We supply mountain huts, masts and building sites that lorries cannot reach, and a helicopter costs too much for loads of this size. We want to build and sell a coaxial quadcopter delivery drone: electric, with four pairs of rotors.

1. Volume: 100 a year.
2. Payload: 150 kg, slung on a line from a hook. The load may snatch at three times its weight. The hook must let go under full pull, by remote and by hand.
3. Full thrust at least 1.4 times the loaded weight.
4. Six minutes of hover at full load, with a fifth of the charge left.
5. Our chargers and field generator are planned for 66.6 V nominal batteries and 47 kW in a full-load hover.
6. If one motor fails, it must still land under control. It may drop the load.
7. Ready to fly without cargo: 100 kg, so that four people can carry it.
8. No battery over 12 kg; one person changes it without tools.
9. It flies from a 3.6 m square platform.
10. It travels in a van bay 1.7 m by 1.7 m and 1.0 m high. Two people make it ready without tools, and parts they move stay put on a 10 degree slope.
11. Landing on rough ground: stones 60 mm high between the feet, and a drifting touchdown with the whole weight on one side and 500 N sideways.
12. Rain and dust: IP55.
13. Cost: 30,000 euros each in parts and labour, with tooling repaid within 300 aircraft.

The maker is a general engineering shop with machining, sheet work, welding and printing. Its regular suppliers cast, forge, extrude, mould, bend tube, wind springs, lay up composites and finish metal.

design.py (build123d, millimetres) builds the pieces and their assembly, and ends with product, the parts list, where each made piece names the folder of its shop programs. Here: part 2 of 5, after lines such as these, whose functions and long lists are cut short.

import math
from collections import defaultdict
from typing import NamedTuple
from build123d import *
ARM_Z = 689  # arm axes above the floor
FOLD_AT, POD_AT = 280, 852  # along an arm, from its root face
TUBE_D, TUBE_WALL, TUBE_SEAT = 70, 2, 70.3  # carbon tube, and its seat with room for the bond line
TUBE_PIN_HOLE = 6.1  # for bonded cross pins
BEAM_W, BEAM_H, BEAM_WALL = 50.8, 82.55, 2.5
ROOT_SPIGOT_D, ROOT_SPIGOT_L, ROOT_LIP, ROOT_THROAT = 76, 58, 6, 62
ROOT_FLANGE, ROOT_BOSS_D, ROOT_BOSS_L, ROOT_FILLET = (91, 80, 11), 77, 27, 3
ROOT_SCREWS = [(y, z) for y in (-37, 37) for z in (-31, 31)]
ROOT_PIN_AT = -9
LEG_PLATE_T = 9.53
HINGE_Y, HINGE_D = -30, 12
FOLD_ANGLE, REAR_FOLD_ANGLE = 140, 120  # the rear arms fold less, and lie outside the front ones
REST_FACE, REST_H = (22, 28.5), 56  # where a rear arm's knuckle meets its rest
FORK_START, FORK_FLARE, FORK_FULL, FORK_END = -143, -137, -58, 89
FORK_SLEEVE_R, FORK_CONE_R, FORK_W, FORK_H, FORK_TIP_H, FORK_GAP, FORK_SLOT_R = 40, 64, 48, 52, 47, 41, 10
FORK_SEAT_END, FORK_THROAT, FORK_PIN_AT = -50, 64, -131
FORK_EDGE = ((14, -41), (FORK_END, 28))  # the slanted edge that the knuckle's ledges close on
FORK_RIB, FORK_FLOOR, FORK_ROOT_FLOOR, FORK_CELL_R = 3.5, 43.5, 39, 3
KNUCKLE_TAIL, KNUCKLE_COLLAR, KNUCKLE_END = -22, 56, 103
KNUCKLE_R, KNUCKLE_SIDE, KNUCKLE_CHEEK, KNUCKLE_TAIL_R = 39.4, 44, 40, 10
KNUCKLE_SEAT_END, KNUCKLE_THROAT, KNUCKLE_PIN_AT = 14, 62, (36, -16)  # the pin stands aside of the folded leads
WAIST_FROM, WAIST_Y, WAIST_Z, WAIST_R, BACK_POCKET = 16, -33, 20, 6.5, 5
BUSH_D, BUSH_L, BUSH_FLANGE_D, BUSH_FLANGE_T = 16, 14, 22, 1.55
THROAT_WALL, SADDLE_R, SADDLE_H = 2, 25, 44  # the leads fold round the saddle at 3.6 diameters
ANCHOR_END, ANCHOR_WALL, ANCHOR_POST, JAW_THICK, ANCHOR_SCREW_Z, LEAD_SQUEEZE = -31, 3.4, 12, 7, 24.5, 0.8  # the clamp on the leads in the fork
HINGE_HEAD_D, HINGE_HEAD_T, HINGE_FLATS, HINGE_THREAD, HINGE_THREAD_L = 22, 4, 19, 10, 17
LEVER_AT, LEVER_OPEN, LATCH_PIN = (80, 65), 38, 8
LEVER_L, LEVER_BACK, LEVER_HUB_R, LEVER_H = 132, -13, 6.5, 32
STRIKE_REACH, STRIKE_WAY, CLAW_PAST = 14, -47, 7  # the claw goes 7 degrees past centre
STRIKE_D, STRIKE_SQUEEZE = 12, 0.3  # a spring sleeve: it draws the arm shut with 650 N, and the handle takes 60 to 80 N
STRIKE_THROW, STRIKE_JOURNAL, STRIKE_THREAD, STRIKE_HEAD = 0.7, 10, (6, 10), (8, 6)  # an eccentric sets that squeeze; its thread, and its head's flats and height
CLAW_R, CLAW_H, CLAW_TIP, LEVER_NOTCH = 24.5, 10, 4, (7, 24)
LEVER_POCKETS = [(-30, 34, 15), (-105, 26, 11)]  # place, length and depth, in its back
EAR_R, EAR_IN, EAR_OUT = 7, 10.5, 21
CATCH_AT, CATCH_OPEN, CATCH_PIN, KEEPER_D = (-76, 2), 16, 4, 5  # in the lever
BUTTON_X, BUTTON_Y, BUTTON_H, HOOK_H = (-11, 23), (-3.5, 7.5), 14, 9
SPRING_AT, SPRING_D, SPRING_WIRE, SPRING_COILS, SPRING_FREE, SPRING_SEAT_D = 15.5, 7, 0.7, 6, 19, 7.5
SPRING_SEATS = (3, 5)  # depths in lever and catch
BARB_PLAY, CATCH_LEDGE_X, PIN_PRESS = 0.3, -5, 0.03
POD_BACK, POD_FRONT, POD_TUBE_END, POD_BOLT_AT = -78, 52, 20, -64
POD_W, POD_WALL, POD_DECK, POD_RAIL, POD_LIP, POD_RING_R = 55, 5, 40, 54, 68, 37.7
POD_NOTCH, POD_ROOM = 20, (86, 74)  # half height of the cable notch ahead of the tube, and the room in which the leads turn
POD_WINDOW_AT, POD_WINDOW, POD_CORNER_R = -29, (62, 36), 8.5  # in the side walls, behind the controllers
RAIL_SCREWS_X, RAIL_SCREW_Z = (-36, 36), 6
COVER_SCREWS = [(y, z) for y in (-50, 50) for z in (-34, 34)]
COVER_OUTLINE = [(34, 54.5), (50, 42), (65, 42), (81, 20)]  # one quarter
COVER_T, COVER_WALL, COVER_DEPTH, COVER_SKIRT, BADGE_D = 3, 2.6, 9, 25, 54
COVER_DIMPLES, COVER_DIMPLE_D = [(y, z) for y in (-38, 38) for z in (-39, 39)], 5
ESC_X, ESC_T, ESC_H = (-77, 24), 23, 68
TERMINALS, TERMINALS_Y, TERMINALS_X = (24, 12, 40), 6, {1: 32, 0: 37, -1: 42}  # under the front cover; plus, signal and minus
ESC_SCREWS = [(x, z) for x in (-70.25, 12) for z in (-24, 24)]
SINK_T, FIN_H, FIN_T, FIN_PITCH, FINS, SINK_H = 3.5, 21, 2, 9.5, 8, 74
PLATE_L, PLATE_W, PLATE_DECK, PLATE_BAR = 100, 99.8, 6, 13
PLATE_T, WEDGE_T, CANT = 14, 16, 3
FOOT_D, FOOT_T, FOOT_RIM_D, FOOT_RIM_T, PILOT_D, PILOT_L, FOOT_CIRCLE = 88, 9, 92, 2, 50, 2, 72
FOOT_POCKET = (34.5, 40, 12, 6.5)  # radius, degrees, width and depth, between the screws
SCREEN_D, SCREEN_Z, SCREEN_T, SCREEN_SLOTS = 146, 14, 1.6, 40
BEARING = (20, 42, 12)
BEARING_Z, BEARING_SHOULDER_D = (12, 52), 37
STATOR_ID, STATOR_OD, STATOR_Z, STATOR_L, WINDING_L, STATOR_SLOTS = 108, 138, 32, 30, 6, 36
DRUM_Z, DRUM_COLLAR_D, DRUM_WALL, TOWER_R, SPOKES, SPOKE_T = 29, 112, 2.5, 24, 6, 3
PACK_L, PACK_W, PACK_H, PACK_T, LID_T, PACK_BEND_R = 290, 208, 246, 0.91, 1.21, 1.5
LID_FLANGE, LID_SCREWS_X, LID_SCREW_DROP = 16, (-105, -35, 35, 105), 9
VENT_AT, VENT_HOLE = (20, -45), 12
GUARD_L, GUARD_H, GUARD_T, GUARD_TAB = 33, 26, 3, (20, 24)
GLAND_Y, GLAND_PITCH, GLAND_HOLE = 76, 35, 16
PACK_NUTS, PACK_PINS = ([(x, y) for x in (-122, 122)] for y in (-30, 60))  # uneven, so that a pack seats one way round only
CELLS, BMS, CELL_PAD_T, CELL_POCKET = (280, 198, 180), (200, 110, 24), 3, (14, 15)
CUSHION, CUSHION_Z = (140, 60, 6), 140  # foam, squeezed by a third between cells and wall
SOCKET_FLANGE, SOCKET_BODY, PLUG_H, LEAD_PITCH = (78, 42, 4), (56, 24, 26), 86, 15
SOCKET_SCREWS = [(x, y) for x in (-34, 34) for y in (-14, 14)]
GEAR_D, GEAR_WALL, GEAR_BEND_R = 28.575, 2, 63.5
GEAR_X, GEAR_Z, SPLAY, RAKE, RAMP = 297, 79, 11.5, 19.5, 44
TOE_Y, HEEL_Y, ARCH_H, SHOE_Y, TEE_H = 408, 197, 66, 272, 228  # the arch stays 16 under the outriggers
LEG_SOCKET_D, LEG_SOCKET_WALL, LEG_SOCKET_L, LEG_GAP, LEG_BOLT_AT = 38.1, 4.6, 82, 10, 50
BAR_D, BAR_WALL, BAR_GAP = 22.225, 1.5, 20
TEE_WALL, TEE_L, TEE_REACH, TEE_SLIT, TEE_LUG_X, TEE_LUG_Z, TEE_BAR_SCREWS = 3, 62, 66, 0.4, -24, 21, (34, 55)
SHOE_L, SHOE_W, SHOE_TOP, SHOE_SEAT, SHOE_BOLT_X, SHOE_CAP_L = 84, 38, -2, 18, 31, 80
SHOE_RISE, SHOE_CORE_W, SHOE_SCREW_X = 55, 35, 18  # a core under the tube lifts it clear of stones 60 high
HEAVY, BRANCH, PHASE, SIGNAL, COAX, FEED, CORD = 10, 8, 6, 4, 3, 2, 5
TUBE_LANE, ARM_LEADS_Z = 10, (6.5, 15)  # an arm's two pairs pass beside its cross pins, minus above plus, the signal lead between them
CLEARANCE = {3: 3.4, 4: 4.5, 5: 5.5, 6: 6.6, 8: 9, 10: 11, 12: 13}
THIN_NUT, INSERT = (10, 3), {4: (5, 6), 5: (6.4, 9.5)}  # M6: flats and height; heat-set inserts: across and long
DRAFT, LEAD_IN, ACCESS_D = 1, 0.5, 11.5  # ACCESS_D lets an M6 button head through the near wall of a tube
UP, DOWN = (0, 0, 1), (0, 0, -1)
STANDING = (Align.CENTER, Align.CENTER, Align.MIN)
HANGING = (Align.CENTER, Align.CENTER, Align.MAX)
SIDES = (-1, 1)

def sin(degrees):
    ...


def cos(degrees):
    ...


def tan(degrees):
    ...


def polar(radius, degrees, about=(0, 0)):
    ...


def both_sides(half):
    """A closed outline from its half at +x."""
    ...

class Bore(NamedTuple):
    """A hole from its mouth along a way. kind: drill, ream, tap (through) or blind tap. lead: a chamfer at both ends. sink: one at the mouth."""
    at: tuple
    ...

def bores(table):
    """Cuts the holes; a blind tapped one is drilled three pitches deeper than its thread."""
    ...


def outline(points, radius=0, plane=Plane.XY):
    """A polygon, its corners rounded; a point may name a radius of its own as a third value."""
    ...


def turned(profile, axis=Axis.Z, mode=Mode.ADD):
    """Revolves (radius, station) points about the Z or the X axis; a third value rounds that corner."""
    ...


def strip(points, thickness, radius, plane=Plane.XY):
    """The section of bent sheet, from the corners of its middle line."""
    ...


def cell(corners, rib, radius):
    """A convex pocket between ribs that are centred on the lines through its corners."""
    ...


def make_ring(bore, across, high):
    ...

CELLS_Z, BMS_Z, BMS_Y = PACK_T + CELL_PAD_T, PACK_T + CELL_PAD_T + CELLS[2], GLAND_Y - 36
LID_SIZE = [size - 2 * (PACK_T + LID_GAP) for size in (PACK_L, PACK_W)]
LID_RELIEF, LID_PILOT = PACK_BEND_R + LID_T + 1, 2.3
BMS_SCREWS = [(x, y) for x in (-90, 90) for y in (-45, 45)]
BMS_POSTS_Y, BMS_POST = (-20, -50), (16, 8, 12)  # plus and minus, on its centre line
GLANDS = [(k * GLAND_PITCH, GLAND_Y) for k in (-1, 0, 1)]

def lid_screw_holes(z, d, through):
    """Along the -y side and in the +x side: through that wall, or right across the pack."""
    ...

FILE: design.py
def make_pack_lid():
    """Its four flanges go inside the case; z = 0 is its top."""
    t, sizes = LID_T / 2, [size / 2 for size in LID_SIZE]
    with BuildPart() as lid:
        for plane, wide, long in ((Plane.XZ, *sizes), (Plane.YZ, *sizes[::-1])):
            section = strip([(t - wide, -LID_FLANGE), (t - wide, -t), (wide - t, -t), (wide - t, -LID_FLANGE)], LID_T, PACK_BEND_R, plane)
            extrude(section, long - LID_RELIEF, both=True)
        bores([*(Bore((x, y, 0), DOWN, GLAND_HOLE, LID_T) for x, y in GLANDS), Bore((*VENT_AT, 0), DOWN, VENT_HOLE, LID_T)])
        bores(lid_screw_holes(-LID_SCREW_DROP, LID_PILOT, through=True))
    return lid.part


def make_lid_seal():
    """Sealant between lid and case and in the lid's open corners, dressed flush so that no water stands there. It never sets, so the lid can be unscrewed; z = 0 is the lid's top"""
    lid, (long, wide) = make_pack_lid(), LID_SIZE
    with BuildPart() as seal:
        with BuildSketch(Plane.XY.offset(-0.1)):
            RectangleRounded(PACK_L - 2 * PACK_T, PACK_W - 2 * PACK_T, PACK_BEND_R)
            Rectangle(long - 2 * LID_T, wide - 2 * LID_RELIEF, mode=Mode.SUBTRACT)
            Rectangle(long - 2 * LID_RELIEF, wide - 2 * LID_T, mode=Mode.SUBTRACT)
        extrude(amount=0.1 - LID_FLANGE)
        add(lid, mode=Mode.SUBTRACT)
        bores(lid_screw_holes(-LID_SCREW_DROP, LID_PILOT, through=True))
    return seal.part


def make_pack_vent():
    """A membrane lets the case breathe, and bursts if a cell vents."""
    r = VENT_HOLE / 2
    with BuildPart() as vent:
        turned([(0, -4), (r - 0.3, -4), (r + 0.6, -LID_T), (r, -LID_T), (r, 0), (r + 1.5, 0), (r + 1, 1.5), (0, 1.5)])
    return vent.part


def make_corner_guard():
    """The case's corner lies at the origin, the case toward -x, -y and -z."""
    with BuildPart() as guard:
        with Locations((GUARD_T, GUARD_T, GUARD_T)):
            Box(GUARD_L, GUARD_L, GUARD_H, align=Align.MAX)
        fillet(guard.edges().filter_by(Axis.Z).sort_by_distance((GUARD_L, GUARD_L, 0))[0], GUARD_T)
        Box(GUARD_L, GUARD_L, GUARD_H, align=Align.MAX, mode=Mode.SUBTRACT)
        with Locations((GUARD_T - GUARD_L / 2, GUARD_T - GUARD_L / 2, GUARD_T)), GridLocations(14, 14, 2, 2):
            Cylinder(2.5, 1, align=HANGING, mode=Mode.SUBTRACT)
    return guard.part


def make_guard_tab():
    """Carries an upper guard on down the pack's long side; y = 0 lies on the guard."""
    wide, long = GUARD_TAB
    with BuildPart() as tab:
        extrude(outline(both_sides([(wide / 2, -long, 5), (wide / 2, 0)])), GUARD_T)
    return tab.part


def make_cell_pad():
    """Foam, taped on both sides: it holds the cells on the case's floor, insulates them, and takes the knock of setting down"""
    with BuildPart() as pad:
        with BuildSketch():
            RectangleRounded(CELLS[0] + 4, CELLS[1] + 4, 4)
            with Locations(PACK_NUTS + PACK_PINS):
                Circle(CELL_POCKET[0] / 2, mode=Mode.SUBTRACT)
        extrude(amount=CELL_PAD_T)
    return pad.part


def make_cell_cushion():
    with BuildPart() as cushion:
        with BuildSketch():
            RectangleRounded(*CUSHION[:2], 6)
        extrude(amount=CUSHION[2])
    return cushion.part


def make_cell_stack():
    """Eighteen pouch cells in plastic frames, which stand clear of the floor's nuts and bushes; drawn as one block"""
    with BuildPart() as stack:
        Box(*CELLS, align=STANDING)
        with Locations((0, 0, 16)), GridLocations(CELLS[0] / 18, 0, 17, 1):
            Box(6, CELLS[1], CELLS[2] - 28, align=STANDING, mode=Mode.SUBTRACT)
        bores([Bore((x, y, 0), UP, *CELL_POCKET) for x, y in PACK_NUTS + PACK_PINS])
        bores([Bore((x, y + BMS_Y, CELLS[2]), DOWN, 4, 9) for x, y in BMS_SCREWS])
    return stack.part


def make_module(size, screws=()):
    """A cased electronic unit."""
    with BuildPart() as module:
        Box(*size, align=STANDING)
        fillet(module.edges().filter_by(Axis.Z), 4)
        bores(Bore((x, y, 0), UP, CLEARANCE[4], size[2]) for x, y in screws)
    return module.part


def make_battery_manager():
    module = make_module(BMS, BMS_SCREWS)
    with BuildPart() as manager:
        add(module)
        with Locations([(0, y, BMS[2]) for y in BMS_POSTS_Y]):
            Box(*BMS_POST, align=(Align.CENTER, Align.MAX, Align.MIN))
    return manager.part


def make_lead_grommet(lead):
    with BuildPart() as grommet:
        r = GLAND_HOLE / 2
        turned([(lead / 2, -4), (r, -4), (r + 1.5, -LID_T), (r, -LID_T), (r, 0), (r + 2.5, 0), (r + 2.5, 3), (r + 1.5, 4), (r + 1, 16), (lead / 2, 16)])
    return grommet.part


# ---------------------------------------------------------------- power connector (z = 0 on its pad)
PLUG_SKIRT, PLUG_FOOT, PLUG_PIVOT_Z = (64, 32, 44), 12, 40


def make_socket():
    with BuildPart() as socket:
        with BuildSketch():
            RectangleRounded(*SOCKET_FLANGE[:2], 4)
            with Locations(SOCKET_SCREWS):
                Circle(CLEARANCE[4] / 2, mode=Mode.SUBTRACT)
        extrude(amount=SOCKET_FLANGE[2])
        with BuildSketch(Plane.XY.offset(-4)):
            RectangleRounded(*SOCKET_BODY[:2], 6)
        extrude(amount=SOCKET_BODY[2] + 4)
        with Locations((0, 0, PLUG_FOOT + 5)):
            Box(12, SOCKET_BODY[1] + 1.2, 2)  # the barbs that the plug snaps over
    return socket.part


def make_plug():
    with BuildPart() as plug:
        with BuildSketch(Plane.XY.offset(PLUG_FOOT)):
            RectangleRounded(*PLUG_SKIRT[:2], 7)
        extrude(amount=PLUG_SKIRT[2])
        with BuildSketch(Plane.XY.offset(PLUG_FOOT + PLUG_SKIRT[2])):
            RectangleRounded(58, 27, 6)
        extrude(amount=PLUG_H - PLUG_FOOT - PLUG_SKIRT[2])
        with BuildSketch():
            RectangleRounded(SOCKET_BODY[0] + 0.2, SOCKET_BODY[1] + 0.2, 6.1)
        extrude(amount=SOCKET_BODY[2], mode=Mode.SUBTRACT)
        with Locations((0, 0, PLUG_FOOT + 5)):
            Box(13, SOCKET_BODY[1] + 2, 2.2, mode=Mode.SUBTRACT)
        with Locations((0, 0, PLUG_PIVOT_Z)):
            Cylinder(6, PLUG_SKIRT[0] + 12, rotation=(0, 90, 0))
    return plug.part


def make_plug_lever():
    with BuildPart() as lever:
        extrude(outline([(-15, 14, 5), (10, 14, 5), (25, 44, 4), (25, 58, 4), (-13, 54, 12)], plane=Plane.YZ), PLUG_SKIRT[0] / 2 + 4, both=True)
        with Locations((0, -6, 0)):
            Box(PLUG_SKIRT[0], 50, PLUG_H, align=STANDING, mode=Mode.SUBTRACT)
        with Locations((0, 0, PLUG_PIVOT_Z)):
            Cylinder(6, 100, rotation=(0, 90, 0), mode=Mode.SUBTRACT)
    return lever.part


# ================================================================ landing gear (a loop lies in its own xy, the feet on y = 0)
LEG_TOP = (ARM_Z - BEAM_H / 2 - LEG_PLATE_T - GEAR_Z) / cos(SPLAY)
LEG_LEAN = math.degrees(math.acos(cos(SPLAY) * cos(RAKE)))


def on_leg(down):
    """The point of a leg's axis that lies so far below the leg plate."""
    return (TOE_Y - LEG_TOP * tan(RAKE) + down * sin(RAKE), LEG_TOP - down * cos(RAKE))


LOOP_CORNERS = both_sides([on_leg(LEG_GAP), (TOE_Y, 0), (HEEL_Y, 0), (HEEL_Y - ARCH_H / tan(RAMP), ARCH_H)])
LOOP_HOLES = [*(Bore((s * on_leg(LEG_BOLT_AT)[0], on_leg(LEG_BOLT_AT)[1], GEAR_D / 2), DOWN, CLEARANCE[6], GEAR_D) for s in SIDES),
              *(Bore((s * SHOE_Y + t * SHOE_BOLT_X, GEAR_D / 2, 0), (0, -1, 0), CLEARANCE[4], GEAR_D) for s in SIDES for t in SIDES)]


def make_gear_loop():
    with BuildPart() as loop:
        with BuildLine() as path:
            FilletPolyline(LOOP_CORNERS, radius=GEAR_BEND_R)
        with BuildSketch(Plane(path.wire() @ 0, z_dir=path.wire() % 0)):
            Circle(GEAR_D / 2)
            Circle(GEAR_D / 2 - GEAR_WALL, mode=Mode.SUBTRACT)
        sweep()
        bores(LOOP_HOLES)
    return loop.part


LEG_SOCKET_TWIST = math.degrees(math.atan2(sin(SPLAY), cos(SPLAY) * sin(RAKE)))  # from the loop's plane to the steepest line of the mitre


def leg_socket_hole(hand):
    way = (sin(LEG_SOCKET_TWIST), -hand * cos(LEG_SOCKET_TWIST), 0)
    return [Bore((-way[0] * LEG_SOCKET_D / 2, -way[1] * LEG_SOCKET_D / 2, -LEG_BOLT_AT), way, CLEARANCE[6], LEG_SOCKET_D)]


def leg_socket(hand):
    """Hangs down z from its mitre, which is welded to the leg plate."""
    with BuildPart() as socket:
        with BuildSketch(Plane.XY.offset(-LEG_SOCKET_L)):
            Circle(LEG_SOCKET_D / 2)
            Circle(LEG_SOCKET_D / 2 - LEG_SOCKET_WALL, mode=Mode.SUBTRACT)
        extrude(amount=LEG_SOCKET_L + LEG_SOCKET_D)
        split(bisect_by=Plane((0, 0, 0), z_dir=(sin(LEG_LEAN), 0, cos(LEG_LEAN))), keep=Keep.BOTTOM)
        bores(leg_socket_hole(hand))
    return socket.part


def make_leg_socket_left():
    return leg_socket(1)


def make_leg_socket_right():
    return leg_socket(-1)


TEE_RISE = math.degrees(math.asin(sin(SPLAY) * cos(RAKE)))  # of the cross bar, against the square to the leg
BAR_HALF = GEAR_X - TEE_H * sin(SPLAY)
BAR_HOLES = [Bore((s * (BAR_HALF - along), -BAR_D / 2, 0), (0, 1, 0), 4.5, BAR_D) for s in SIDES for along in TEE_BAR_SCREWS]
TEE_LUG_T, TEE_BOSS_T = 3.5, BAR_D / 2 + TEE_WALL + 0.3
TEE_SCREWS = [*((TEE_LUG_X, s * TEE_LUG_Z, TEE_LUG_T) for s in SIDES), *((*polar(along, TEE_RISE), TEE_BOSS_T) for along in TEE_BAR_SCREWS)]


def make_cross_bar():
    with BuildPart() as bar:
        with BuildSketch(Plane.YZ):
            Circle(BAR_D / 2)
            Circle(BAR_D / 2 - BAR_WALL, mode=Mode.SUBTRACT)
        extrude(amount=BAR_HALF - BAR_GAP, both=True)
        bores(BAR_HOLES)
    return bar.part


ALONG_BAR = Plane((0, 0, 0), z_dir=(cos(TEE_RISE), sin(TEE_RISE), 0))


def tee_seats(longer=0):
    """The leg, along y, and the cross bar, toward +x."""
    with BuildPart() as seats:
        Cylinder(GEAR_D / 2, TEE_L + 2 * longer, rotation=(90, 0, 0))
        with Locations(ALONG_BAR):
            Cylinder(BAR_D / 2, TEE_REACH + longer, align=STANDING)
    return seats.part


def make_tee_cap():
    """The half of a split tee above z = 0."""
    seats, end = tee_seats(), TEE_L / 2
    with BuildPart() as tee:
        Cylinder(GEAR_D / 2 + TEE_WALL, TEE_L, rotation=(90, 0, 0))
        with Locations(ALONG_BAR):
            Cylinder(BAR_D / 2 + TEE_WALL, TEE_REACH, align=STANDING)
        extrude(outline([(0, 2 - end), (18, 2 - end), polar(44, TEE_RISE - 16), polar(44, TEE_RISE + 16), (18, end - 2), (0, end - 2)]), TEE_WALL - 0.5, taper=DRAFT)
        for s in SIDES:
            extrude(outline([(x, s * TEE_LUG_Z + y, r) for x, y, r in ((0, -6, 0), (0, 6, 0), (TEE_LUG_X - 6, 6, 4), (TEE_LUG_X - 6, -6, 4))]), TEE_LUG_T, taper=DRAFT)
        with Locations([polar(along, TEE_RISE) for along in TEE_BAR_SCREWS]):
            Cone(5, 4.4, TEE_BOSS_T, align=STANDING)
        add(seats, mode=Mode.SUBTRACT)
        for turn, reach in ((90, end), (-90, end), (TEE_RISE, TEE_REACH)):
            split(bisect_by=Plane(polar(reach, turn), z_dir=(*polar(cos(DRAFT), turn), sin(DRAFT))), keep=Keep.BOTTOM)
        split(bisect_by=Plane.XY.offset(TEE_SLIT / 2))
        bores(Bore((x, y, 0), UP, CLEARANCE[4], high) for x, y, high in TEE_SCREWS)
    return tee.part


def make_tee_base():
    """The cap's mirror image; it is turned over to fit."""
    with BuildPart() as tee:
        add(mirror(make_tee_cap(), Plane.XZ, mode=Mode.PRIVATE))
    return tee.part


SHOE_CORE_H = SHOE_RISE / cos(SPLAY)


def make_shoe_core():
    """Sawn from an extrusion: a saddle for the tube above, and below a foot as round as the tube, which seats the shoe. Its bolts go in through that foot."""
    foot, side = -SHOE_CORE_H - GEAR_D / 2, SHOE_CORE_W / 2 - 2.5
    room = both_sides([(6, -SHOE_SEAT), (side, -11), (side, 5 - SHOE_CORE_H), (5, foot + 5)])
    with BuildPart() as core:
        with Locations((0, 0, SHOE_TOP)):
            Box(SHOE_CAP_L, SHOE_CORE_W, SHOE_CORE_H, align=HANGING)
        with Locations((0, 0, -SHOE_CORE_H)):
            Cylinder(GEAR_D / 2, SHOE_CAP_L, rotation=(0, 90, 0))
        Cylinder(GEAR_D / 2, SHOE_CAP_L, rotation=(0, 90, 0), mode=Mode.SUBTRACT)
        extrude(outline(room, 1, Plane.YZ), SHOE_CAP_L / 2, both=True, mode=Mode.SUBTRACT)
        bores([hole for s in SIDES for hole in (Bore((s * SHOE_BOLT_X, 0, -SHOE_SEAT), UP, CLEARANCE[4], SHOE_SEAT),
                                                Bore((s * SHOE_BOLT_X, 0, foot), UP, 10, 8), Bore((s * SHOE_SCREW_X, 0, foot), UP, 4, 5, "tap"))])
    return core.part


def make_shoe():
    """The core's round foot runs along x, z is up along the loop; the sole is level on the floor."""
    sole = Plane((0, 0, (SHOE_RISE - GEAR_Z) / cos(SPLAY)), z_dir=(0, -sin(SPLAY), cos(SPLAY)))
    with BuildPart() as shoe:
        extrude(outline(both_sides([(SHOE_L / 2 - 13, -30), (SHOE_L / 2 - 0.5, -15), (SHOE_L / 2, SHOE_TOP)]), plane=Plane.XZ), SHOE_W / 2, both=True)
        extrude(outline(both_sides([(SHOE_W / 2 - 9, -30), (SHOE_W / 2 - 0.5, -12), (SHOE_W / 2, SHOE_TOP)]), plane=Plane.YZ), SHOE_L, both=True, mode=Mode.INTERSECT)
        split(bisect_by=sole)
        Cylinder(GEAR_D / 2, SHOE_L, rotation=(0, 90, 0), mode=Mode.SUBTRACT)
        bores([hole for s in SIDES for hole in (Bore((s * SHOE_SCREW_X, 0, 0), DOWN, CLEARANCE[4], 40), Bore((s * SHOE_SCREW_X, 0, -SHOE_SEAT), DOWN, 10, 20))])
    return shoe.part


SHOE_CAP_H = GEAR_D / 2 + 4


def make_shoe_cap():
    with BuildPart() as cap:
        extrude(outline(both_sides([(17.5, 3), (17.5, 9), (8, SHOE_CAP_H)]), plane=Plane.YZ), SHOE_CAP_L / 2, both=True)
        Cylinder(GEAR_D / 2, SHOE_CAP_L, rotation=(0, 90, 0), mode=Mode.SUBTRACT)
        bores([Bore((s * SHOE_BOLT_X, 0, 0), UP, 4.6, 40) for s in SIDES])
    return cap.part


# ================================================================ arm
ROOT_FLANGE_HOLES = [Bore((ROOT_FLANGE[2], y, z), (-1, 0, 0), CLEARANCE[8], ROOT_FLANGE[2]) for y, z in ROOT_SCREWS]
ROOT_PIN_HOLE = [Bore((ROOT_PIN_AT, 0, ROOT_SPIGOT_D / 2), DOWN, TUBE_PIN_HOLE, ROOT_SPIGOT_D)]
ROOT_TUBE_FROM = ROOT_LIP - ROOT_SPIGOT_L
ROOT_FIT_R = ROOT_SPIGOT_D / 2 - 0.03
ROOT_OUTSIDE = [(ROOT_FIT_R - 0.8, -ROOT_SPIGOT_L), (ROOT_FIT_R, 0.8 - ROOT_SPIGOT_L), (ROOT_FIT_R, 0), (60, 0), (60, ROOT_FLANGE[2]),
                (ROOT_BOSS_D / 2, ROOT_FLANGE[2], ROOT_FILLET), (ROOT_BOSS_D / 2, ROOT_BOSS_L - 1), (ROOT_BOSS_D / 2 - 1, ROOT_BOSS_L)]
ROOT_INSIDE = [(TUBE_SEAT / 2 + 0.8, ROOT_BOSS_L), (TUBE_SEAT / 2, ROOT_BOSS_L - 0.8), (TUBE_SEAT / 2, ROOT_TUBE_FROM), (ROOT_THROAT / 2, ROOT_TUBE_FROM), (ROOT_THROAT / 2, -ROOT_SPIGOT_L)]


def make_root_socket():
    with BuildPart() as socket:
        turned(ROOT_OUTSIDE + ROOT_INSIDE, Axis.X)
        with BuildSketch(Plane.YZ):
            RectangleRounded(ROOT_FLANGE[0], ROOT_FLANGE[1] + 1, 7)
        extrude(amount=ROOT_SPIGOT_L, both=True, mode=Mode.INTERSECT)
        bores(ROOT_FLANGE_HOLES + ROOT_PIN_HOLE)
    return socket.part


def carbon_tube(length, pins):
    with BuildPart() as tube:
        turned([(TUBE_D / 2 - TUBE_WALL, 0), (TUBE_D / 2, 0), (TUBE_D / 2, length), (TUBE_D / 2 - TUBE_WALL, length)], Axis.X)
        bores([Bore((x, y, TUBE_D / 2), DOWN, TUBE_PIN_HOLE, TUBE_D) for x, y in pins])
    return tube.part


ROOT_TUBE_L = FOLD_AT + FORK_SEAT_END - ROOT_TUBE_FROM
OUTER_TUBE_FROM = FOLD_AT + KNUCKLE_SEAT_END
OUTER_TUBE_L = POD_AT + POD_TUBE_END - OUTER_TUBE_FROM


def make_root_tube():
    return carbon_tube(ROOT_TUBE_L, [(ROOT_PIN_AT - ROOT_TUBE_FROM, 0), (FOLD_AT + FORK_PIN_AT - ROOT_TUBE_FROM, 0)])


def make_outer_tube():
    return carbon_tube(OUTER_TUBE_L, [(KNUCKLE_PIN_AT[0] - KNUCKLE_SEAT_END, KNUCKLE_PIN_AT[1]), (POD_AT + POD_BOLT_AT - OUTER_TUBE_FROM, 0)])


# ---------------------------------------------------------------- folding joint
STRIKE_AT = polar(STRIKE_REACH, STRIKE_WAY, LEVER_AT)
EAR_AT = polar(STRIKE_THROW, STRIKE_WAY - 90, STRIKE_AT)  # the eccentric stands at the middle of its range
KEEPER_AT = (LEVER_AT[0] + CATCH_AT[0], LEVER_AT[1] + LEVER_BACK - KEEPER_D / 2)
LEVER_STOP_R = CLAW_R - 1.5
LEVER_STOP_AT = polar(LEVER_STOP_R, -90 - LEVER_OPEN - math.degrees(math.asin(KEEPER_D / 2 / LEVER_STOP_R)), LEVER_AT)  # the claw's back meets it
FORK_MOUTH = -(KNUCKLE_SIDE + HINGE_Y - (FORK_W + HINGE_Y) * cos(FOLD_ANGLE)) / sin(FOLD_ANGLE)  # the folded knuckle meets its edge
FORK_HOLES = [Bore((0, HINGE_Y, FORK_H), DOWN, HINGE_D, 2 * FORK_H, "ream", LEAD_IN),
              *(Bore((*at, FORK_H), DOWN, d - PIN_PRESS, 2 * FORK_H, "ream") for at, d in ((LEVER_AT, LATCH_PIN), (KEEPER_AT, KEEPER_D), (LEVER_STOP_AT, KEEPER_D)))]
FORK_PIN_HOLE = [Bore((FORK_PIN_AT, 0, FORK_SLEEVE_R + 4), DOWN, TUBE_PIN_HOLE, 2 * FORK_SLEEVE_R + 8)]
FORK_CONE = [(FORK_SLEEVE_R - 1, FORK_START), (FORK_SLEEVE_R, FORK_START + 1), (FORK_SLEEVE_R, FORK_FLARE), (FORK_CONE_R, FORK_SEAT_END), (100, FORK_SEAT_END + 20)]
FORK_INSIDE = [(FORK_THROAT / 2, FORK_MOUTH + 1), (FORK_THROAT / 2, FORK_SEAT_END), (TUBE_SEAT / 2, FORK_SEAT_END), (TUBE_SEAT / 2, FORK_START + 0.8), (TUBE_SEAT / 2 + 0.8, FORK_START)]
FORK_PLAN = [(FORK_START, -FORK_SLEEVE_R - 0.5), (FORK_FULL, -FORK_W), (8, -FORK_W, 14), FORK_EDGE[0], FORK_EDGE[1], (FORK_END, LEVER_AT[1] + 9, 8), (FORK_END - 18, LEVER_AT[1] + 9, 8),
             (56, 56, 11), (-14, 56, 11), (-27, FORK_W, 11), (FORK_FULL, FORK_W), (FORK_START, FORK_SLEEVE_R + 0.5)]
FORK_CELLS = [[(-96, -3), (-62, -30), (-62, -3)], [(-96, 3), (-62, 3), (-62, 30)],
              [(-62, -36), (-38, -42), (-38, -8), (-62, -8)], [(-62, -8), (-38, -8), (-38, 16), (-62, 16)], [(-62, 16), (-38, 16), (-38, 44), (-62, 36)],
              [(-38, -44), (-16, -44), (-16, -14), (-38, -8)], [(-38, -8), (-16, -14), (-8, 18), (-38, 16)], [(-38, 16), (-8, 18), (-8, 45), (-38, 44)],
              [(-16, -14), (12, -14), (18, 19), (-8, 18)], [(-8, 18), (18, 19), (22, 43), (-8, 43)],
              [(12, -14), (20, -31), (40, -13), (44, 20), (18, 19)], [(18, 19), (44, 20), (48, 52), (23, 52)],
              [(40, -13), (76, 21), (44, 20)], [(44, 20), (76, 21), (86, 31), (86, 43), (47, 43)]]


def make_fork():
    """Round at the root tube, flaring into two ribbed cheeks."""
    rise = [(FORK_START, FORK_SLEEVE_R + 0.5), (FORK_FULL, FORK_H), (FORK_EDGE[0][0], FORK_H), (FORK_END, FORK_TIP_H)]
    with BuildPart() as fork:
        extrude(outline(FORK_PLAN), FORK_H, both=True)
        extrude(outline([*rise, *((x, -z) for x, z in reversed(rise))], plane=Plane.XZ), 100, both=True, mode=Mode.INTERSECT)
        turned([(0, FORK_START), *FORK_CONE, (100, FORK_END), (0, FORK_END)], Axis.X, Mode.INTERSECT)
        slot = [(FORK_MOUTH, -FORK_GAP, FORK_SLOT_R), (FORK_END + 1, -FORK_GAP), (FORK_END + 1, FORK_GAP), (FORK_MOUTH, FORK_GAP, FORK_SLOT_R)]
        extrude(outline(slot, plane=Plane.XZ), 100, both=True, mode=Mode.SUBTRACT)
        turned([(0, FORK_START), (0, FORK_MOUTH + 1), *FORK_INSIDE], Axis.X, Mode.SUBTRACT)
        cells = [(cell(corners, FORK_RIB, FORK_CELL_R).face(), FORK_ROOT_FLOOR if k < 2 else FORK_FLOOR) for k, corners in enumerate(FORK_CELLS)]
        for s in SIDES:
            extrude([Pos(0, 0, s * floor) * face for face, floor in cells], FORK_H, dir=(0, 0, s), mode=Mode.SUBTRACT)
        bores(FORK_HOLES + FORK_PIN_HOLE)
    return fork.part

KNUCKLE_HOLES = [Bore((0, HINGE_Y, KNUCKLE_R), DOWN, BUSH_D, 2 * KNUCKLE_R, "ream", LEAD_IN), Bore((*KNUCKLE_PIN_AT, KNUCKLE_R), DOWN, TUBE_PIN_HOLE, 2 * KNUCKLE_R),
                 Bore((*EAR_AT, EAR_OUT), DOWN, STRIKE_JOURNAL, EAR_OUT - EAR_IN, "ream"), Bore((*EAR_AT, -EAR_OUT), UP, STRIKE_THREAD[0] + 0.1, EAR_OUT - EAR_IN)]


def make_knuckle():
    """Swings in the fork; its collar carries the two ledges that close on the fork's edges, and the strike pin's ears."""
    (x0, y0), (x1, y1) = FORK_EDGE
    ledge = [(KNUCKLE_COLLAR, -KNUCKLE_SIDE), (KNUCKLE_END, -KNUCKLE_SIDE), (KNUCKLE_END, y1), (x1, y1), (KNUCKLE_COLLAR, y0 + (KNUCKLE_COLLAR - x0) * (y1 - y0) / (x1 - x0))]
    with BuildPart() as knuckle:
        with BuildSketch(Plane.YZ.offset(KNUCKLE_TAIL)):
            with BuildLine():
                Polyline((0, KNUCKLE_R), (-KNUCKLE_SIDE, KNUCKLE_R), (-KNUCKLE_SIDE, -KNUCKLE_R), (0, -KNUCKLE_R))
                ThreePointArc((0, -KNUCKLE_R), (KNUCKLE_R, 0), (0, KNUCKLE_R))
            make_face()
        extrude(amount=KNUCKLE_COLLAR - KNUCKLE_TAIL, dir=(1, 0, 0))
        fillet(knuckle.edges().filter_by(Axis.Z).group_by(Axis.X)[0].sort_by(Axis.Y)[0], KNUCKLE_TAIL_R)
        collar = [(-KNUCKLE_SIDE, -KNUCKLE_R), (KNUCKLE_CHEEK, -KNUCKLE_R, 8), (KNUCKLE_CHEEK, KNUCKLE_R, 8), (-KNUCKLE_SIDE, KNUCKLE_R)]
        extrude(outline(collar, plane=Plane.YZ.offset(KNUCKLE_COLLAR)), KNUCKLE_END - KNUCKLE_COLLAR)
        extrude(outline(ledge), FORK_H, both=True)
        waist = [(WAIST_FROM, -60), (KNUCKLE_COLLAR, -60), (KNUCKLE_COLLAR, WAIST_Y, WAIST_R), (WAIST_FROM, WAIST_Y, WAIST_R)]
        ear = [(EAR_AT[0] + s * EAR_R, y) for s, y in ((-1, KNUCKLE_CHEEK), (1, KNUCKLE_CHEEK), (1, EAR_AT[1]), (-1, EAR_AT[1]))]
        for s in SIDES:
            extrude(outline(waist, plane=Plane.XY.offset(s * WAIST_Z)), FORK_H, dir=(0, 0, s), mode=Mode.SUBTRACT)
            extrude(Pos(0, 0, s * (KNUCKLE_R + 2)) * cell(ledge, 7, 3.5), FORK_H, dir=(0, 0, s), mode=Mode.SUBTRACT)
            with BuildSketch(Plane.XY.offset(s * EAR_IN)):
                add(outline(ear))
                with Locations(EAR_AT):
                    Circle(EAR_R)
            extrude(amount=s * (EAR_OUT - EAR_IN))
            with BuildSketch(Plane.XZ.offset(KNUCKLE_SIDE)), Locations([(x, s * 33) for x in (71, 88)]):
                RectangleRounded(11, 18, 3.5)
            extrude(amount=-BACK_POCKET, mode=Mode.SUBTRACT)
        turned([(0, KNUCKLE_TAIL), (KNUCKLE_THROAT / 2, KNUCKLE_TAIL), (KNUCKLE_THROAT / 2, KNUCKLE_SEAT_END), (TUBE_SEAT / 2, KNUCKLE_SEAT_END),
                (TUBE_SEAT / 2, KNUCKLE_END - 0.8), (TUBE_SEAT / 2 + 0.8, KNUCKLE_END), (0, KNUCKLE_END)], Axis.X, Mode.SUBTRACT)
        bores(KNUCKLE_HOLES)
    return knuckle.part


STRIKE_TIP, STRIKE_FIT_R, STRIKE_SHOULDER = -EAR_OUT - STRIKE_THREAD[1], STRIKE_JOURNAL / 2 - 0.025, EAR_IN + 0.2
STRIKE_OUTSIDE = [(STRIKE_THREAD[0] / 2 - 0.6, STRIKE_TIP), (STRIKE_THREAD[0] / 2, STRIKE_TIP + 0.6), (STRIKE_THREAD[0] / 2, -EAR_IN), (STRIKE_FIT_R, -EAR_IN), (STRIKE_FIT_R, EAR_OUT + STRIKE_HEAD[1])]


def make_strike_pin():
    """An eccentric for the strike sleeve: a spanner turns it until the handle shuts with its force, and the nut clamps it to one ear. It draws out to renew the sleeve"""
    flats, high = STRIKE_HEAD
    with BuildPart() as pin:
        turned([(0, STRIKE_TIP), *STRIKE_OUTSIDE, (0, EAR_OUT + high)])
        with BuildSketch(Plane.XY.offset(-EAR_IN)), Locations((STRIKE_THROW, 0)):
            Circle(STRIKE_JOURNAL)
            Circle(LATCH_PIN / 2, mode=Mode.SUBTRACT)
        extrude(amount=EAR_IN + STRIKE_SHOULDER, mode=Mode.SUBTRACT)
        with Locations([(0, s * (flats / 2 + 2), EAR_OUT + 1) for s in SIDES]):
            Box(STRIKE_JOURNAL, 4, high, align=STANDING, mode=Mode.SUBTRACT)
    return pin.part


def make_fold_rest():
    """Bonded in the mouth of a rear arm's fork; the knuckle's side meets it before the tube reaches the front pod"""
    side = polar(KNUCKLE_SIDE + HINGE_Y, -90 - REAR_FOLD_ANGLE, (0, HINGE_Y))
    near, far = (polar(along, -REAR_FOLD_ANGLE, side) for along in REST_FACE)
    with BuildPart() as rest:
        extrude(outline([(FORK_MOUTH, -FORK_THROAT / 2 - 0.5), (FORK_MOUTH, far[1]), (*far, 1), (*near, 1)]), REST_H / 2, both=True)
    return rest.part


ANCHOR_SCREWS = [((FORK_MOUTH + ANCHOR_END) / 2, TUBE_LANE, s * ANCHOR_SCREW_Z) for s in SIDES]


def lead_slot():
    """The four power leads lie in it side by side, pinched; it flares toward the fold."""
    size, flare = (2 * ARM_LEADS_Z[1] + BRANCH + 0.4, BRANCH - LEAD_SQUEEZE), 3
    with BuildPart() as slot:
        with BuildSketch(Plane.YZ.offset(ANCHOR_END - flare)) as section, Locations((TUBE_LANE, 0)):
            SlotOverall(*size, rotation=90)
        extrude(section.sketch, FORK_SEAT_END - ANCHOR_END)
        extrude(section.sketch, flare, taper=-20)
    return slot.part


def make_cable_anchor():
    """A ring, bonded in the fork's throat, with a post against which the jaw clamps the arm's leads"""
    r, slot = FORK_THROAT / 2 - 0.1, lead_slot()
    with BuildPart() as anchor:
        with Locations((FORK_SEAT_END, TUBE_LANE, 0)):
            Box(ANCHOR_END - FORK_SEAT_END, ANCHOR_POST, 2 * r, align=(Align.MIN, Align.MAX, Align.CENTER))
        turned([(0, FORK_SEAT_END), (r, FORK_SEAT_END), (r, ANCHOR_END), (0, ANCHOR_END)], Axis.X, Mode.INTERSECT)
        turned([(r - ANCHOR_WALL, FORK_SEAT_END), (r, FORK_SEAT_END), (r, FORK_MOUTH), (r - ANCHOR_WALL, FORK_MOUTH)], Axis.X)
        add(slot, mode=Mode.SUBTRACT)
        bores([Bore(at, (0, -1, 0), INSERT[4][0], INSERT[4][1] + 1) for at in ANCHOR_SCREWS])
    return anchor.part


def make_anchor_jaw():
    slot = lead_slot()
    with BuildPart() as jaw:
        with BuildSketch(Plane.XZ.offset(-TUBE_LANE)), Locations(((FORK_MOUTH + ANCHOR_END + LEAD_IN) / 2, 0)):
            Rectangle(ANCHOR_END - FORK_MOUTH - LEAD_IN, 2 * ANCHOR_SCREW_Z + 11)
        extrude(amount=-JAW_THICK)
        add(slot, mode=Mode.SUBTRACT)
        bores([Bore(at, (0, 1, 0), 4.6, JAW_THICK) for at in ANCHOR_SCREWS])
    return jaw.part


def make_throat_liner():
    """Lines the knuckle's throat. As the arm folds, the leads wind onto its saddle, which is round about the hinge and covers the knuckle's tail"""
    r, ends = KNUCKLE_THROAT / 2 - 0.2, (KNUCKLE_TAIL, KNUCKLE_SEAT_END - 0.5)
    with BuildSketch() as saddle, Locations((0, HINGE_Y)):
        Circle(SADDLE_R)
    with BuildSketch() as lip:
        add(saddle.sketch)
        add(outline([(KNUCKLE_TAIL, -KNUCKLE_SIDE, KNUCKLE_TAIL_R), (SADDLE_R, -KNUCKLE_SIDE), (SADDLE_R, 0), (KNUCKLE_TAIL, 0)]), mode=Mode.SUBTRACT)
        with Locations((KNUCKLE_TAIL + 4, -KNUCKLE_SIDE)):
            Rectangle(SADDLE_R, KNUCKLE_SIDE, align=(Align.MAX, Align.MIN), mode=Mode.INTERSECT)
    with BuildPart() as liner:
        extrude(saddle.sketch, r, both=True)
        turned([(0, ends[0]), *((r, x) for x in ends), (0, ends[1])], Axis.X, Mode.INTERSECT)
        turned([*((r, x) for x in ends), *((r - THROAT_WALL, x, 1.5) for x in ends[::-1])], Axis.X)
        extrude(lip.sketch, SADDLE_H / 2, both=True)
        bores([Bore((0, HINGE_Y, r), DOWN, HINGE_D + 1, 2 * r)])
    return liner.part


BUSH_OUTSIDE = [(BUSH_D / 2 - 0.4, -BUSH_L), (BUSH_D / 2 + 0.02, 1 - BUSH_L), (BUSH_D / 2 + 0.02, 0), (BUSH_FLANGE_D / 2, 0), (BUSH_FLANGE_D / 2, BUSH_FLANGE_T)]
HINGE_SHANK_L, HINGE_FIT_R = 2 * FORK_H + 2.5, HINGE_D / 2 - 0.025  # the shank guides the disc springs
HINGE_OUTSIDE = [(HINGE_THREAD / 2 - 1, -HINGE_SHANK_L - HINGE_THREAD_L), (HINGE_THREAD / 2, 1 - HINGE_SHANK_L - HINGE_THREAD_L), (HINGE_THREAD / 2, -HINGE_SHANK_L - 3),
                 (3.9, -HINGE_SHANK_L - 3), (3.9, -HINGE_SHANK_L), (HINGE_FIT_R - 0.5, -HINGE_SHANK_L), (HINGE_FIT_R, 0.5 - HINGE_SHANK_L), (HINGE_FIT_R, 0),
                 (HINGE_HEAD_D / 2, 0), (HINGE_HEAD_D / 2, HINGE_HEAD_T)]


def make_hinge_bush():
    with BuildPart() as bush:
        turned([(HINGE_D / 2, -BUSH_L), *BUSH_OUTSIDE, (HINGE_D / 2, BUSH_FLANGE_T)])
    return bush.part


def make_hinge_pin():
    with BuildPart() as pin:
        turned([(0, HINGE_OUTSIDE[0][1]), *HINGE_OUTSIDE, (0, HINGE_HEAD_T)])
        with Locations([(0, s * (HINGE_FLATS / 2 + 5), 0) for s in SIDES]):
            Box(HINGE_HEAD_D, 10, HINGE_HEAD_T, align=STANDING, mode=Mode.SUBTRACT)
    return pin.part


CATCH_LEDGE = CATCH_AT[1] + BUTTON_Y[0]  # the button's tail rests on it, so that the barb's slope meets the keeper
CATCH_FLOOR = CATCH_AT[1] - BUTTON_X[1] * sin(CATCH_OPEN) + BUTTON_Y[0] * cos(CATCH_OPEN)  # the pressed button meets it
SPRING_L = CATCH_LEDGE - CATCH_FLOOR + sum(SPRING_SEATS)
LEVER_HUB_H = FORK_GAP - 0.3
LEVER_HOLES = [Bore((0, 0, LEVER_HUB_H), DOWN, LATCH_PIN + 0.1, 2 * LEVER_HUB_H), Bore((*CATCH_AT, LEVER_H), DOWN, CATCH_PIN - PIN_PRESS, 2 * LEVER_H, "ream")]
LEVER_SPRING_SEAT = [Bore((CATCH_AT[0] + SPRING_AT, CATCH_FLOOR, 0), (0, -1, 0), SPRING_SEAT_D, SPRING_SEATS[0])]


def claw_plan():
    """A hook round the strike sleeve. Its flat squeezes the sleeve most at dead centre, and so holds the lever shut beyond it."""
    turn, (x, y) = STRIKE_WAY + CLAW_PAST, polar(STRIKE_REACH, -CLAW_PAST)
    flat, wide = x + STRIKE_D / 2 - STRIKE_SQUEEZE, x + STRIKE_D / 2 + 0.5 - LEVER_HUB_R
    with BuildSketch() as mouth:
        with Locations((LEVER_HUB_R + wide / 2, y + 0.3 + CLAW_R / 2)):
            SlotCenterToCenter(CLAW_R, wide, rotation=90)
        with Locations((flat, CLAW_TIP)):
            Rectangle(CLAW_R, CLAW_R, align=(Align.MIN, Align.MAX), mode=Mode.SUBTRACT)
            Rectangle(CLAW_R, CLAW_R, align=Align.MIN)
        fillet(mouth.vertices().sort_by(Axis.Y)[0], 4.1)
        fillet(mouth.vertices().sort_by_distance((flat, CLAW_TIP, 0))[0], 2)
    with BuildSketch() as claw:
        add(outline([(-8, LEVER_BACK + 1), (-8, LEVER_BACK), (0, LEVER_BACK, 4.1), (0, -CLAW_R - 2), (2 * CLAW_R, -CLAW_R - 2), polar(CLAW_R + 8, -20), polar(LEVER_HUB_R, turn), (0, 0)]))
        Circle(CLAW_R, mode=Mode.INTERSECT)
        add(Rot(0, 0, turn) * mouth.sketch, mode=Mode.SUBTRACT)
    return claw.sketch


def make_latch_lever():
    """About its pivot, shut: the handle lies toward -x, the claw holds the strike."""
    heel, claw = polar(LEVER_HUB_R, -45), claw_plan()
    plan = [(0, LEVER_HUB_R), (22 - LEVER_L, LEVER_HUB_R, 20), (-LEVER_L, -5, 2), (-LEVER_L, LEVER_BACK + 4), (8 - LEVER_L, LEVER_BACK), (heel[0] - heel[1] + LEVER_BACK, LEVER_BACK), heel]
    tail, end = BUTTON_X[0] - 2.5, BUTTON_X[1] + 2
    with BuildPart() as lever:
        extrude(outline(plan), LEVER_H, both=True)
        extrude(outline([(-LEVER_L, -LEVER_H, 14), (20, -LEVER_H), (20, LEVER_H), (-LEVER_L, LEVER_H, 14)], plane=Plane.XZ), 20, both=True, mode=Mode.INTERSECT)
        Cylinder(LEVER_HUB_R, 2 * LEVER_HUB_H)
        extrude(claw, CLAW_H, both=True)
        for start, stop, floor, high in ((tail, end, CATCH_LEDGE, 2 * BUTTON_H + 1), (CATCH_LEDGE_X, end, CATCH_FLOOR, 2 * BUTTON_H + 1), (tail, 4, LEVER_BACK, 2 * HOOK_H + 3)):
            with BuildSketch(Plane.XZ.offset(-floor)), Locations((CATCH_AT[0] + (start + stop) / 2, 0)):
                RectangleRounded(stop - start, high, 3)
            extrude(amount=-20, mode=Mode.SUBTRACT)
        with BuildSketch(Plane.XZ), Locations((-LEVER_L, 0)):
            RectangleRounded(2 * LEVER_NOTCH[0], LEVER_NOTCH[1], 5)
        extrude(amount=20, both=True, mode=Mode.SUBTRACT)
        with BuildSketch(Plane.XZ.offset(-LEVER_HUB_R)), Locations([(-55, s * 24) for s in SIDES]):
            SlotOverall(90, 6)
        extrude(amount=1.5, mode=Mode.SUBTRACT)
        for x, long, deep in LEVER_POCKETS:
            with BuildSketch(Plane.XZ.offset(-LEVER_BACK)), Locations((x, 0)):
                RectangleRounded(long, 2 * LEVER_H - 9, 5)
            extrude(amount=-deep, mode=Mode.SUBTRACT)
        bores(LEVER_HOLES + LEVER_SPRING_SEAT)
    return lever.part


CATCH_HOLE = [Bore((0, 0, BUTTON_H), DOWN, CATCH_PIN + 0.1, 2 * BUTTON_H)]
CATCH_SPRING_SEAT = [Bore((SPRING_AT, BUTTON_Y[0], 0), (0, 1, 0), SPRING_SEAT_D, SPRING_SEATS[1])]


def make_catch():
    """A rocker: pressing the button swings the barb off the keeper pin; the slope under the barb lets it snap on."""
    barb = LEVER_BACK - CATCH_AT[1] - KEEPER_D - BARB_PLAY
    shank = -KEEPER_D / 2 - BARB_PLAY
    with BuildPart() as catch:
        with BuildSketch(Plane.XZ.offset(-BUTTON_Y[0])), Locations((sum(BUTTON_X) / 2, 0)):
            RectangleRounded(BUTTON_X[1] - BUTTON_X[0], 2 * BUTTON_H, 5)
        extrude(amount=BUTTON_Y[0] - BUTTON_Y[1])
        extrude(outline([(-10, 0), (-10, BUTTON_Y[0]), (-7.5, BUTTON_Y[0], 2.1), (-7.5, barb - 4.8), (shank, barb - 4.8), (1.5, barb - 0.8), (1.5, barb),
                         (shank, barb, 2.1), (shank, BUTTON_Y[0], 2.1), (0, BUTTON_Y[0]), (0, 0)]), HOOK_H, both=True)
        bores(CATCH_HOLE + CATCH_SPRING_SEAT)
    return catch.part


def make_catch_spring():
    return make_ring(SPRING_D - 2 * SPRING_WIRE, SPRING_D, SPRING_L)


# ---------------------------------------------------------------- pod
def quartered(quarter):
    """A closed outline from its quarter at +x, +y, listed from the top toward the side."""
    return both_sides([*quarter, *((x, -y, *rest) for x, y, *rest in reversed(quarter))][::-1])


def pod_section(stock=0):
    """An extruded section: a ring for the tube between two side walls, whose ends are the rails for the motor plates. stock lies in the ring and on the rails."""
    inner = POD_W - POD_WALL
    with BuildSketch() as section:
        add(outline(quartered([(inner - stock, POD_DECK), (inner - stock, POD_RAIL), (POD_LIP, POD_RAIL), (POD_LIP, POD_RAIL - 3), (POD_W, POD_RAIL - 3)])))
        with BuildSketch(mode=Mode.SUBTRACT) as voids:
            for sy in SIDES:
                for sz in SIDES:
                    add(outline([(sy * y, sz * z) for y, z in ((0, 1.2), (inner, 1.2), (inner, 27), (inner - 6, 31), (inner - 6, POD_DECK - 2.5), (0, POD_DECK - 2.5))]))
            Circle(POD_RING_R, mode=Mode.SUBTRACT)
            fillet(voids.vertices(), 0.8)
        Circle(TUBE_SEAT / 2 - stock, mode=Mode.SUBTRACT)
    return section.sketch


POD_HOLES = [Bore((POD_BOLT_AT, 0, POD_DECK), DOWN, TUBE_PIN_HOLE, 2 * POD_DECK),
             *(Bore((x, s * POD_W, z), (0, -s, 0), 4, POD_WALL, "tap") for s in SIDES for x, z in ESC_SCREWS),
             *(Bore((x, s * POD_W, t * (POD_DECK + RAIL_SCREW_Z)), (0, -s, 0), CLEARANCE[5], POD_WALL) for s in SIDES for t in SIDES for x in RAIL_SCREWS_X),
             *(Bore((x, y, z), (way, 0, 0), 4, 11, "blind tap") for x, way in ((POD_BACK, 1), (POD_FRONT, -1)) for y, z in COVER_SCREWS)]


def make_pod_bracket():
    with BuildPart() as bracket:
        extrude(Plane.YZ.offset(POD_BACK) * pod_section(), POD_FRONT - POD_BACK, dir=(1, 0, 0))
        with Locations((POD_TUBE_END + 2, 0, 0)):
            Box(POD_FRONT, 2 * POD_LIP, 2 * POD_NOTCH, align=(Align.MIN, Align.CENTER, Align.CENTER), mode=Mode.SUBTRACT)
        with BuildSketch(Plane.YZ.offset(POD_TUBE_END + 2)):
            RectangleRounded(*POD_ROOM, POD_CORNER_R)
        extrude(amount=POD_FRONT, mode=Mode.SUBTRACT)
        for s in SIDES:
            with BuildSketch(Plane.XZ.offset(s * POD_W)), Locations((POD_WINDOW_AT, 0)):
                RectangleRounded(*POD_WINDOW, POD_CORNER_R)
            extrude(amount=-s * (POD_WALL + 1), mode=Mode.SUBTRACT)
        turned([(0, POD_BACK), (TUBE_SEAT / 2 + 0.8, POD_BACK), (TUBE_SEAT / 2, POD_BACK + 0.8), (0, POD_BACK + 0.8)], Axis.X, Mode.SUBTRACT)
        bores(POD_HOLES)
    return bracket.part


def plate_section(thick, cant, stock=0):
    """A deck on two bars; its top is canted about the arm. stock lies on its sides."""
    out, inner = PLATE_W / 2 + stock, PLATE_W / 2 - PLATE_BAR
    top = lambda y, drop=0: (y, thick + y * tan(cant) - drop / cos(cant))
    return [(-out, 0), (-inner, 0), (*top(-inner, PLATE_DECK), 1.5), (*top(inner, PLATE_DECK), 1.5), (inner, 0), (out, 0), top(out), top(-out)]


def motor_seat(thick, cant):
    return Pos(0, 0, thick) * Rot(cant, 0, 0)


FOOT_SCREWS = [polar(FOOT_CIRCLE / 2, 45 + 90 * k) for k in range(4)]
PLATE_TAPS = [Bore((x, s * PLATE_W / 2, RAIL_SCREW_Z), (0, -s, 0), 5, 9, "blind tap") for s in SIDES for x in RAIL_SCREWS_X]


def motor_plate(thick, cant):
    with BuildPart() as plate:
        extrude(outline(plate_section(thick, cant), plane=Plane.YZ), PLATE_L / 2, both=True)
        with BuildSketch(Plane(motor_seat(thick, cant))):
            Circle(PILOT_D / 2)
            with Locations(FOOT_SCREWS):
                Circle(CLEARANCE[6] / 2)
        extrude(amount=-PLATE_DECK, mode=Mode.SUBTRACT)
        bores(PLATE_TAPS)
    return plate.part


def make_upper_plate():
    return motor_plate(PLATE_T, 0)


def make_lower_plate():
    return motor_plate(WEDGE_T, CANT)


def make_rear_cover():
    with BuildPart() as cover:
        with BuildSketch():
            add(outline(quartered(COVER_OUTLINE), 3))
            Circle(TUBE_D / 2 + 0.4, mode=Mode.SUBTRACT)
            with Locations(COVER_SCREWS):
                Circle(CLEARANCE[4] / 2, mode=Mode.SUBTRACT)
        extrude(amount=COVER_T)
    return cover.part


def cover_roof(drop):
    """The room under the front cover's face, which is bevelled toward both sides."""
    _, _, (shoulder, _), (side, _) = COVER_OUTLINE
    return outline(both_sides([(side + 1, -1), (side + 1, COVER_DEPTH - 5 - drop), (shoulder - 4, COVER_DEPTH - drop)]), plane=Plane.XZ)


def cover_room():
    with BuildSketch() as plan:
        add(outline(quartered(COVER_OUTLINE), 4))
        offset(amount=-COVER_WALL)
        with Locations(COVER_SCREWS):
            Circle(6.6, mode=Mode.SUBTRACT)
        offset(amount=-1.2)
        offset(amount=1.2)
    with BuildPart() as room:
        extrude(plan.sketch, COVER_DEPTH, taper=DRAFT)
        extrude(cover_roof(COVER_WALL), 60, both=True, mode=Mode.INTERSECT)
    return room.part


def make_front_cover():
    """z = 0 lies on the bracket's end; its skirts reach back over the controllers' terminals."""
    with BuildSketch() as skirts:
        add(plan := outline(quartered(COVER_OUTLINE), 4))
        add(offset(plan, -COVER_WALL, mode=Mode.PRIVATE), mode=Mode.SUBTRACT)
        Rectangle(2 * POD_W + 6, 200, mode=Mode.SUBTRACT)
    room = cover_room()
    with BuildPart() as cover:
        extrude(plan, COVER_DEPTH, taper=DRAFT)
        extrude(cover_roof(0), 60, both=True, mode=Mode.INTERSECT)
        add(room, mode=Mode.SUBTRACT)
        extrude(skirts.sketch, COVER_SKIRT, dir=DOWN, taper=DRAFT)
        with Locations((0, 0, COVER_DEPTH)):
            Cone(BADGE_D / 2 - 0.5, BADGE_D / 2, 0.8, align=HANGING, mode=Mode.SUBTRACT)
            with Locations(COVER_DIMPLES):
                Cone(COVER_DIMPLE_D / 2 - 0.5, COVER_DIMPLE_D / 2, 0.8, align=HANGING, mode=Mode.SUBTRACT)
            with Locations(COVER_SCREWS):
                Cone(4.2, 4.4, COVER_DEPTH - COVER_WALL, align=HANGING, mode=Mode.SUBTRACT)
                Hole(2.3)
    return cover.part


def make_controller():
    """A potted speed controller. Its sealed terminals lie ahead of it, plus behind minus; y = 0 lies on the bracket."""
    with BuildPart() as controller:
        with Locations((ESC_X[0], 0, 0)):
            Box(ESC_X[1] - ESC_X[0], ESC_T, ESC_H, align=(Align.MIN, Align.MIN, Align.CENTER))
        with Locations((ESC_X[1], TERMINALS_Y, 0)):
            Box(*TERMINALS, align=(Align.MIN, Align.MIN, Align.CENTER))
        bores([Bore((x, 0, z), (0, 1, 0), CLEARANCE[4], ESC_T) for x, z in ESC_SCREWS])
    return controller.part


SINK_HOLES = [Bore((x, SINK_T, z), (0, -1, 0), CLEARANCE[4], SINK_T) for x, z in ESC_SCREWS]


def sink_section():
    first = ESC_SCREWS[0][0] - (FIN_PITCH + FIN_T) / 2
    fins = [corner for k in reversed(range(FINS)) for x in [first + k * FIN_PITCH]
            for corner in ((x + FIN_T, SINK_T), (x + FIN_T, SINK_T + FIN_H, 0.8), (x, SINK_T + FIN_H, 0.8), (x, SINK_T))]
    return [(first, 0), (ESC_X[1], 0), (ESC_X[1], SINK_T), *fins[:-1]]


def make_heat_sink():
    with BuildPart() as sink:
        extrude(outline(sink_section()), SINK_H / 2, both=True)
        bores(SINK_HOLES)
    return sink.part


# ---------------------------------------------------------------- motor
BASE_H = BEARING_Z[1] + BEARING[2]
STATOR_SEAT_R, PILOT_R = STATOR_ID / 2 - 0.03, PILOT_D / 2 - 0.03
BASE_OUTSIDE = [(PILOT_R - 0.5, -PILOT_L), (PILOT_R, 0.5 - PILOT_L), (PILOT_R, 0), (FOOT_D / 2, 0), (FOOT_D / 2, FOOT_T - FOOT_RIM_T),
                (FOOT_RIM_D / 2, FOOT_T - FOOT_RIM_T), (FOOT_RIM_D / 2, FOOT_T), (TOWER_R, FOOT_T), (TOWER_R, DRUM_Z), (DRUM_COLLAR_D / 2, DRUM_Z),
                (DRUM_COLLAR_D / 2, STATOR_Z), (STATOR_SEAT_R, STATOR_Z), (STATOR_SEAT_R, STATOR_Z + STATOR_L - 0.8), (STATOR_SEAT_R - 0.8, STATOR_Z + STATOR_L), (TOWER_R, STATOR_Z + STATOR_L), (TOWER_R, BASE_H)]
BEARING_SEAT_R = BEARING[1] / 2 - 0.01  # an N7 seat; its shoulders locate the rotor both ways, warm or cold
BASE_TOP_BORE = [(BEARING_SEAT_R + 0.5, BASE_H), (BEARING_SEAT_R, BASE_H - 0.5), (BEARING_SEAT_R, BEARING_Z[1]), (BEARING_SHOULDER_D / 2, BEARING_Z[1])]
BASE_FOOT_BORE = [(BEARING_SHOULDER_D / 2, BEARING_Z[0] + BEARING[2]), (BEARING_SEAT_R, BEARING_Z[0] + BEARING[2]), (BEARING_SEAT_R, 0.5 - PILOT_L), (BEARING_SEAT_R + 0.5, -PILOT_L)]
BASE_TAPS = [Bore((x, y, 0), UP, 6, FOOT_T, "tap") for x, y in FOOT_SCREWS]


def make_motor_base():
    """A foot, a tower for the bearings, and a spoked drum for the stator through which the fan draws its air."""
    with BuildPart() as base:
        turned(BASE_OUTSIDE + BASE_TOP_BORE + BASE_FOOT_BORE)
        with BuildSketch(Plane.XY.offset(DRUM_Z)) as windows:
            Circle(STATOR_ID / 2 - DRUM_WALL)
            Circle(TOWER_R + 0.5, mode=Mode.SUBTRACT)
            with PolarLocations(STATOR_ID / 4, SPOKES):
                Rectangle(STATOR_ID / 2, SPOKE_T, mode=Mode.SUBTRACT)
            fillet(windows.vertices(), 5)
        extrude(amount=BASE_H, mode=Mode.SUBTRACT)
        radius, degrees, wide, deep = FOOT_POCKET
        with BuildSketch(), PolarLocations(0, len(FOOT_SCREWS)):
            SlotArc(Edge.make_circle(radius, start_angle=-degrees / 2, end_angle=degrees / 2), wide)
        extrude(amount=deep, mode=Mode.SUBTRACT)
        bores(BASE_TAPS)
    return base.part


def make_motor_screen():
    """Closes the bell's mouth: the cooling air comes in through its slots, the phase leads through its notch."""
    hub, rim, step = FOOT_D / 2 + 0.1, FOOT_RIM_D / 2 + 0.3, FOOT_T - FOOT_RIM_T
    with BuildPart() as screen:
        turned([(hub, 1), (hub + 1.8, 1), (hub + 1.9, step - 1.8), (rim + 1.7, step - 1.8), (rim + 1.8, SCREEN_Z - SCREEN_T), (SCREEN_D / 2 - 2, SCREEN_Z - SCREEN_T), (SCREEN_D / 2 - 1.9, SCREEN_Z - 3),
                (SCREEN_D / 2 - 0.1, SCREEN_Z - 3), (SCREEN_D / 2, SCREEN_Z), (rim + 0.1, SCREEN_Z), (rim, step), (hub + 0.1, step)])
        with BuildSketch():
            with PolarLocations((rim + SCREEN_D / 2) / 2, SCREEN_SLOTS - 5, start_angle=90 + 3 * 360 / SCREEN_SLOTS, angular_range=360 - 5 * 360 / SCREEN_SLOTS):
                SlotOverall(18, 3.5)
            with Locations((0, SCREEN_D / 2)):
                RectangleRounded(36, 36, 5)
        extrude(amount=SCREEN_Z, mode=Mode.SUBTRACT)
    return screen.part


def make_stator():
    with BuildPart() as stator:
        with BuildSketch():
            Circle(STATOR_OD / 2)
            Circle(STATOR_ID / 2, mode=Mode.SUBTRACT)
            with PolarLocations(STATOR_OD / 2, STATOR_SLOTS):
                Rectangle(4, 2.5, mode=Mode.SUBTRACT)
        extrude(amount=STATOR_L)
        inner, outer = DRUM_COLLAR_D / 2 + 1.5, STATOR_OD / 2 - 2.5
        revolve(outline([(inner, -WINDING_L), (outer, -WINDING_L), (outer, STATOR_L + WINDING_L), (inner, STATOR_L + WINDING_L)], 3, Plane.XZ), Axis.Z)
    return stator.part
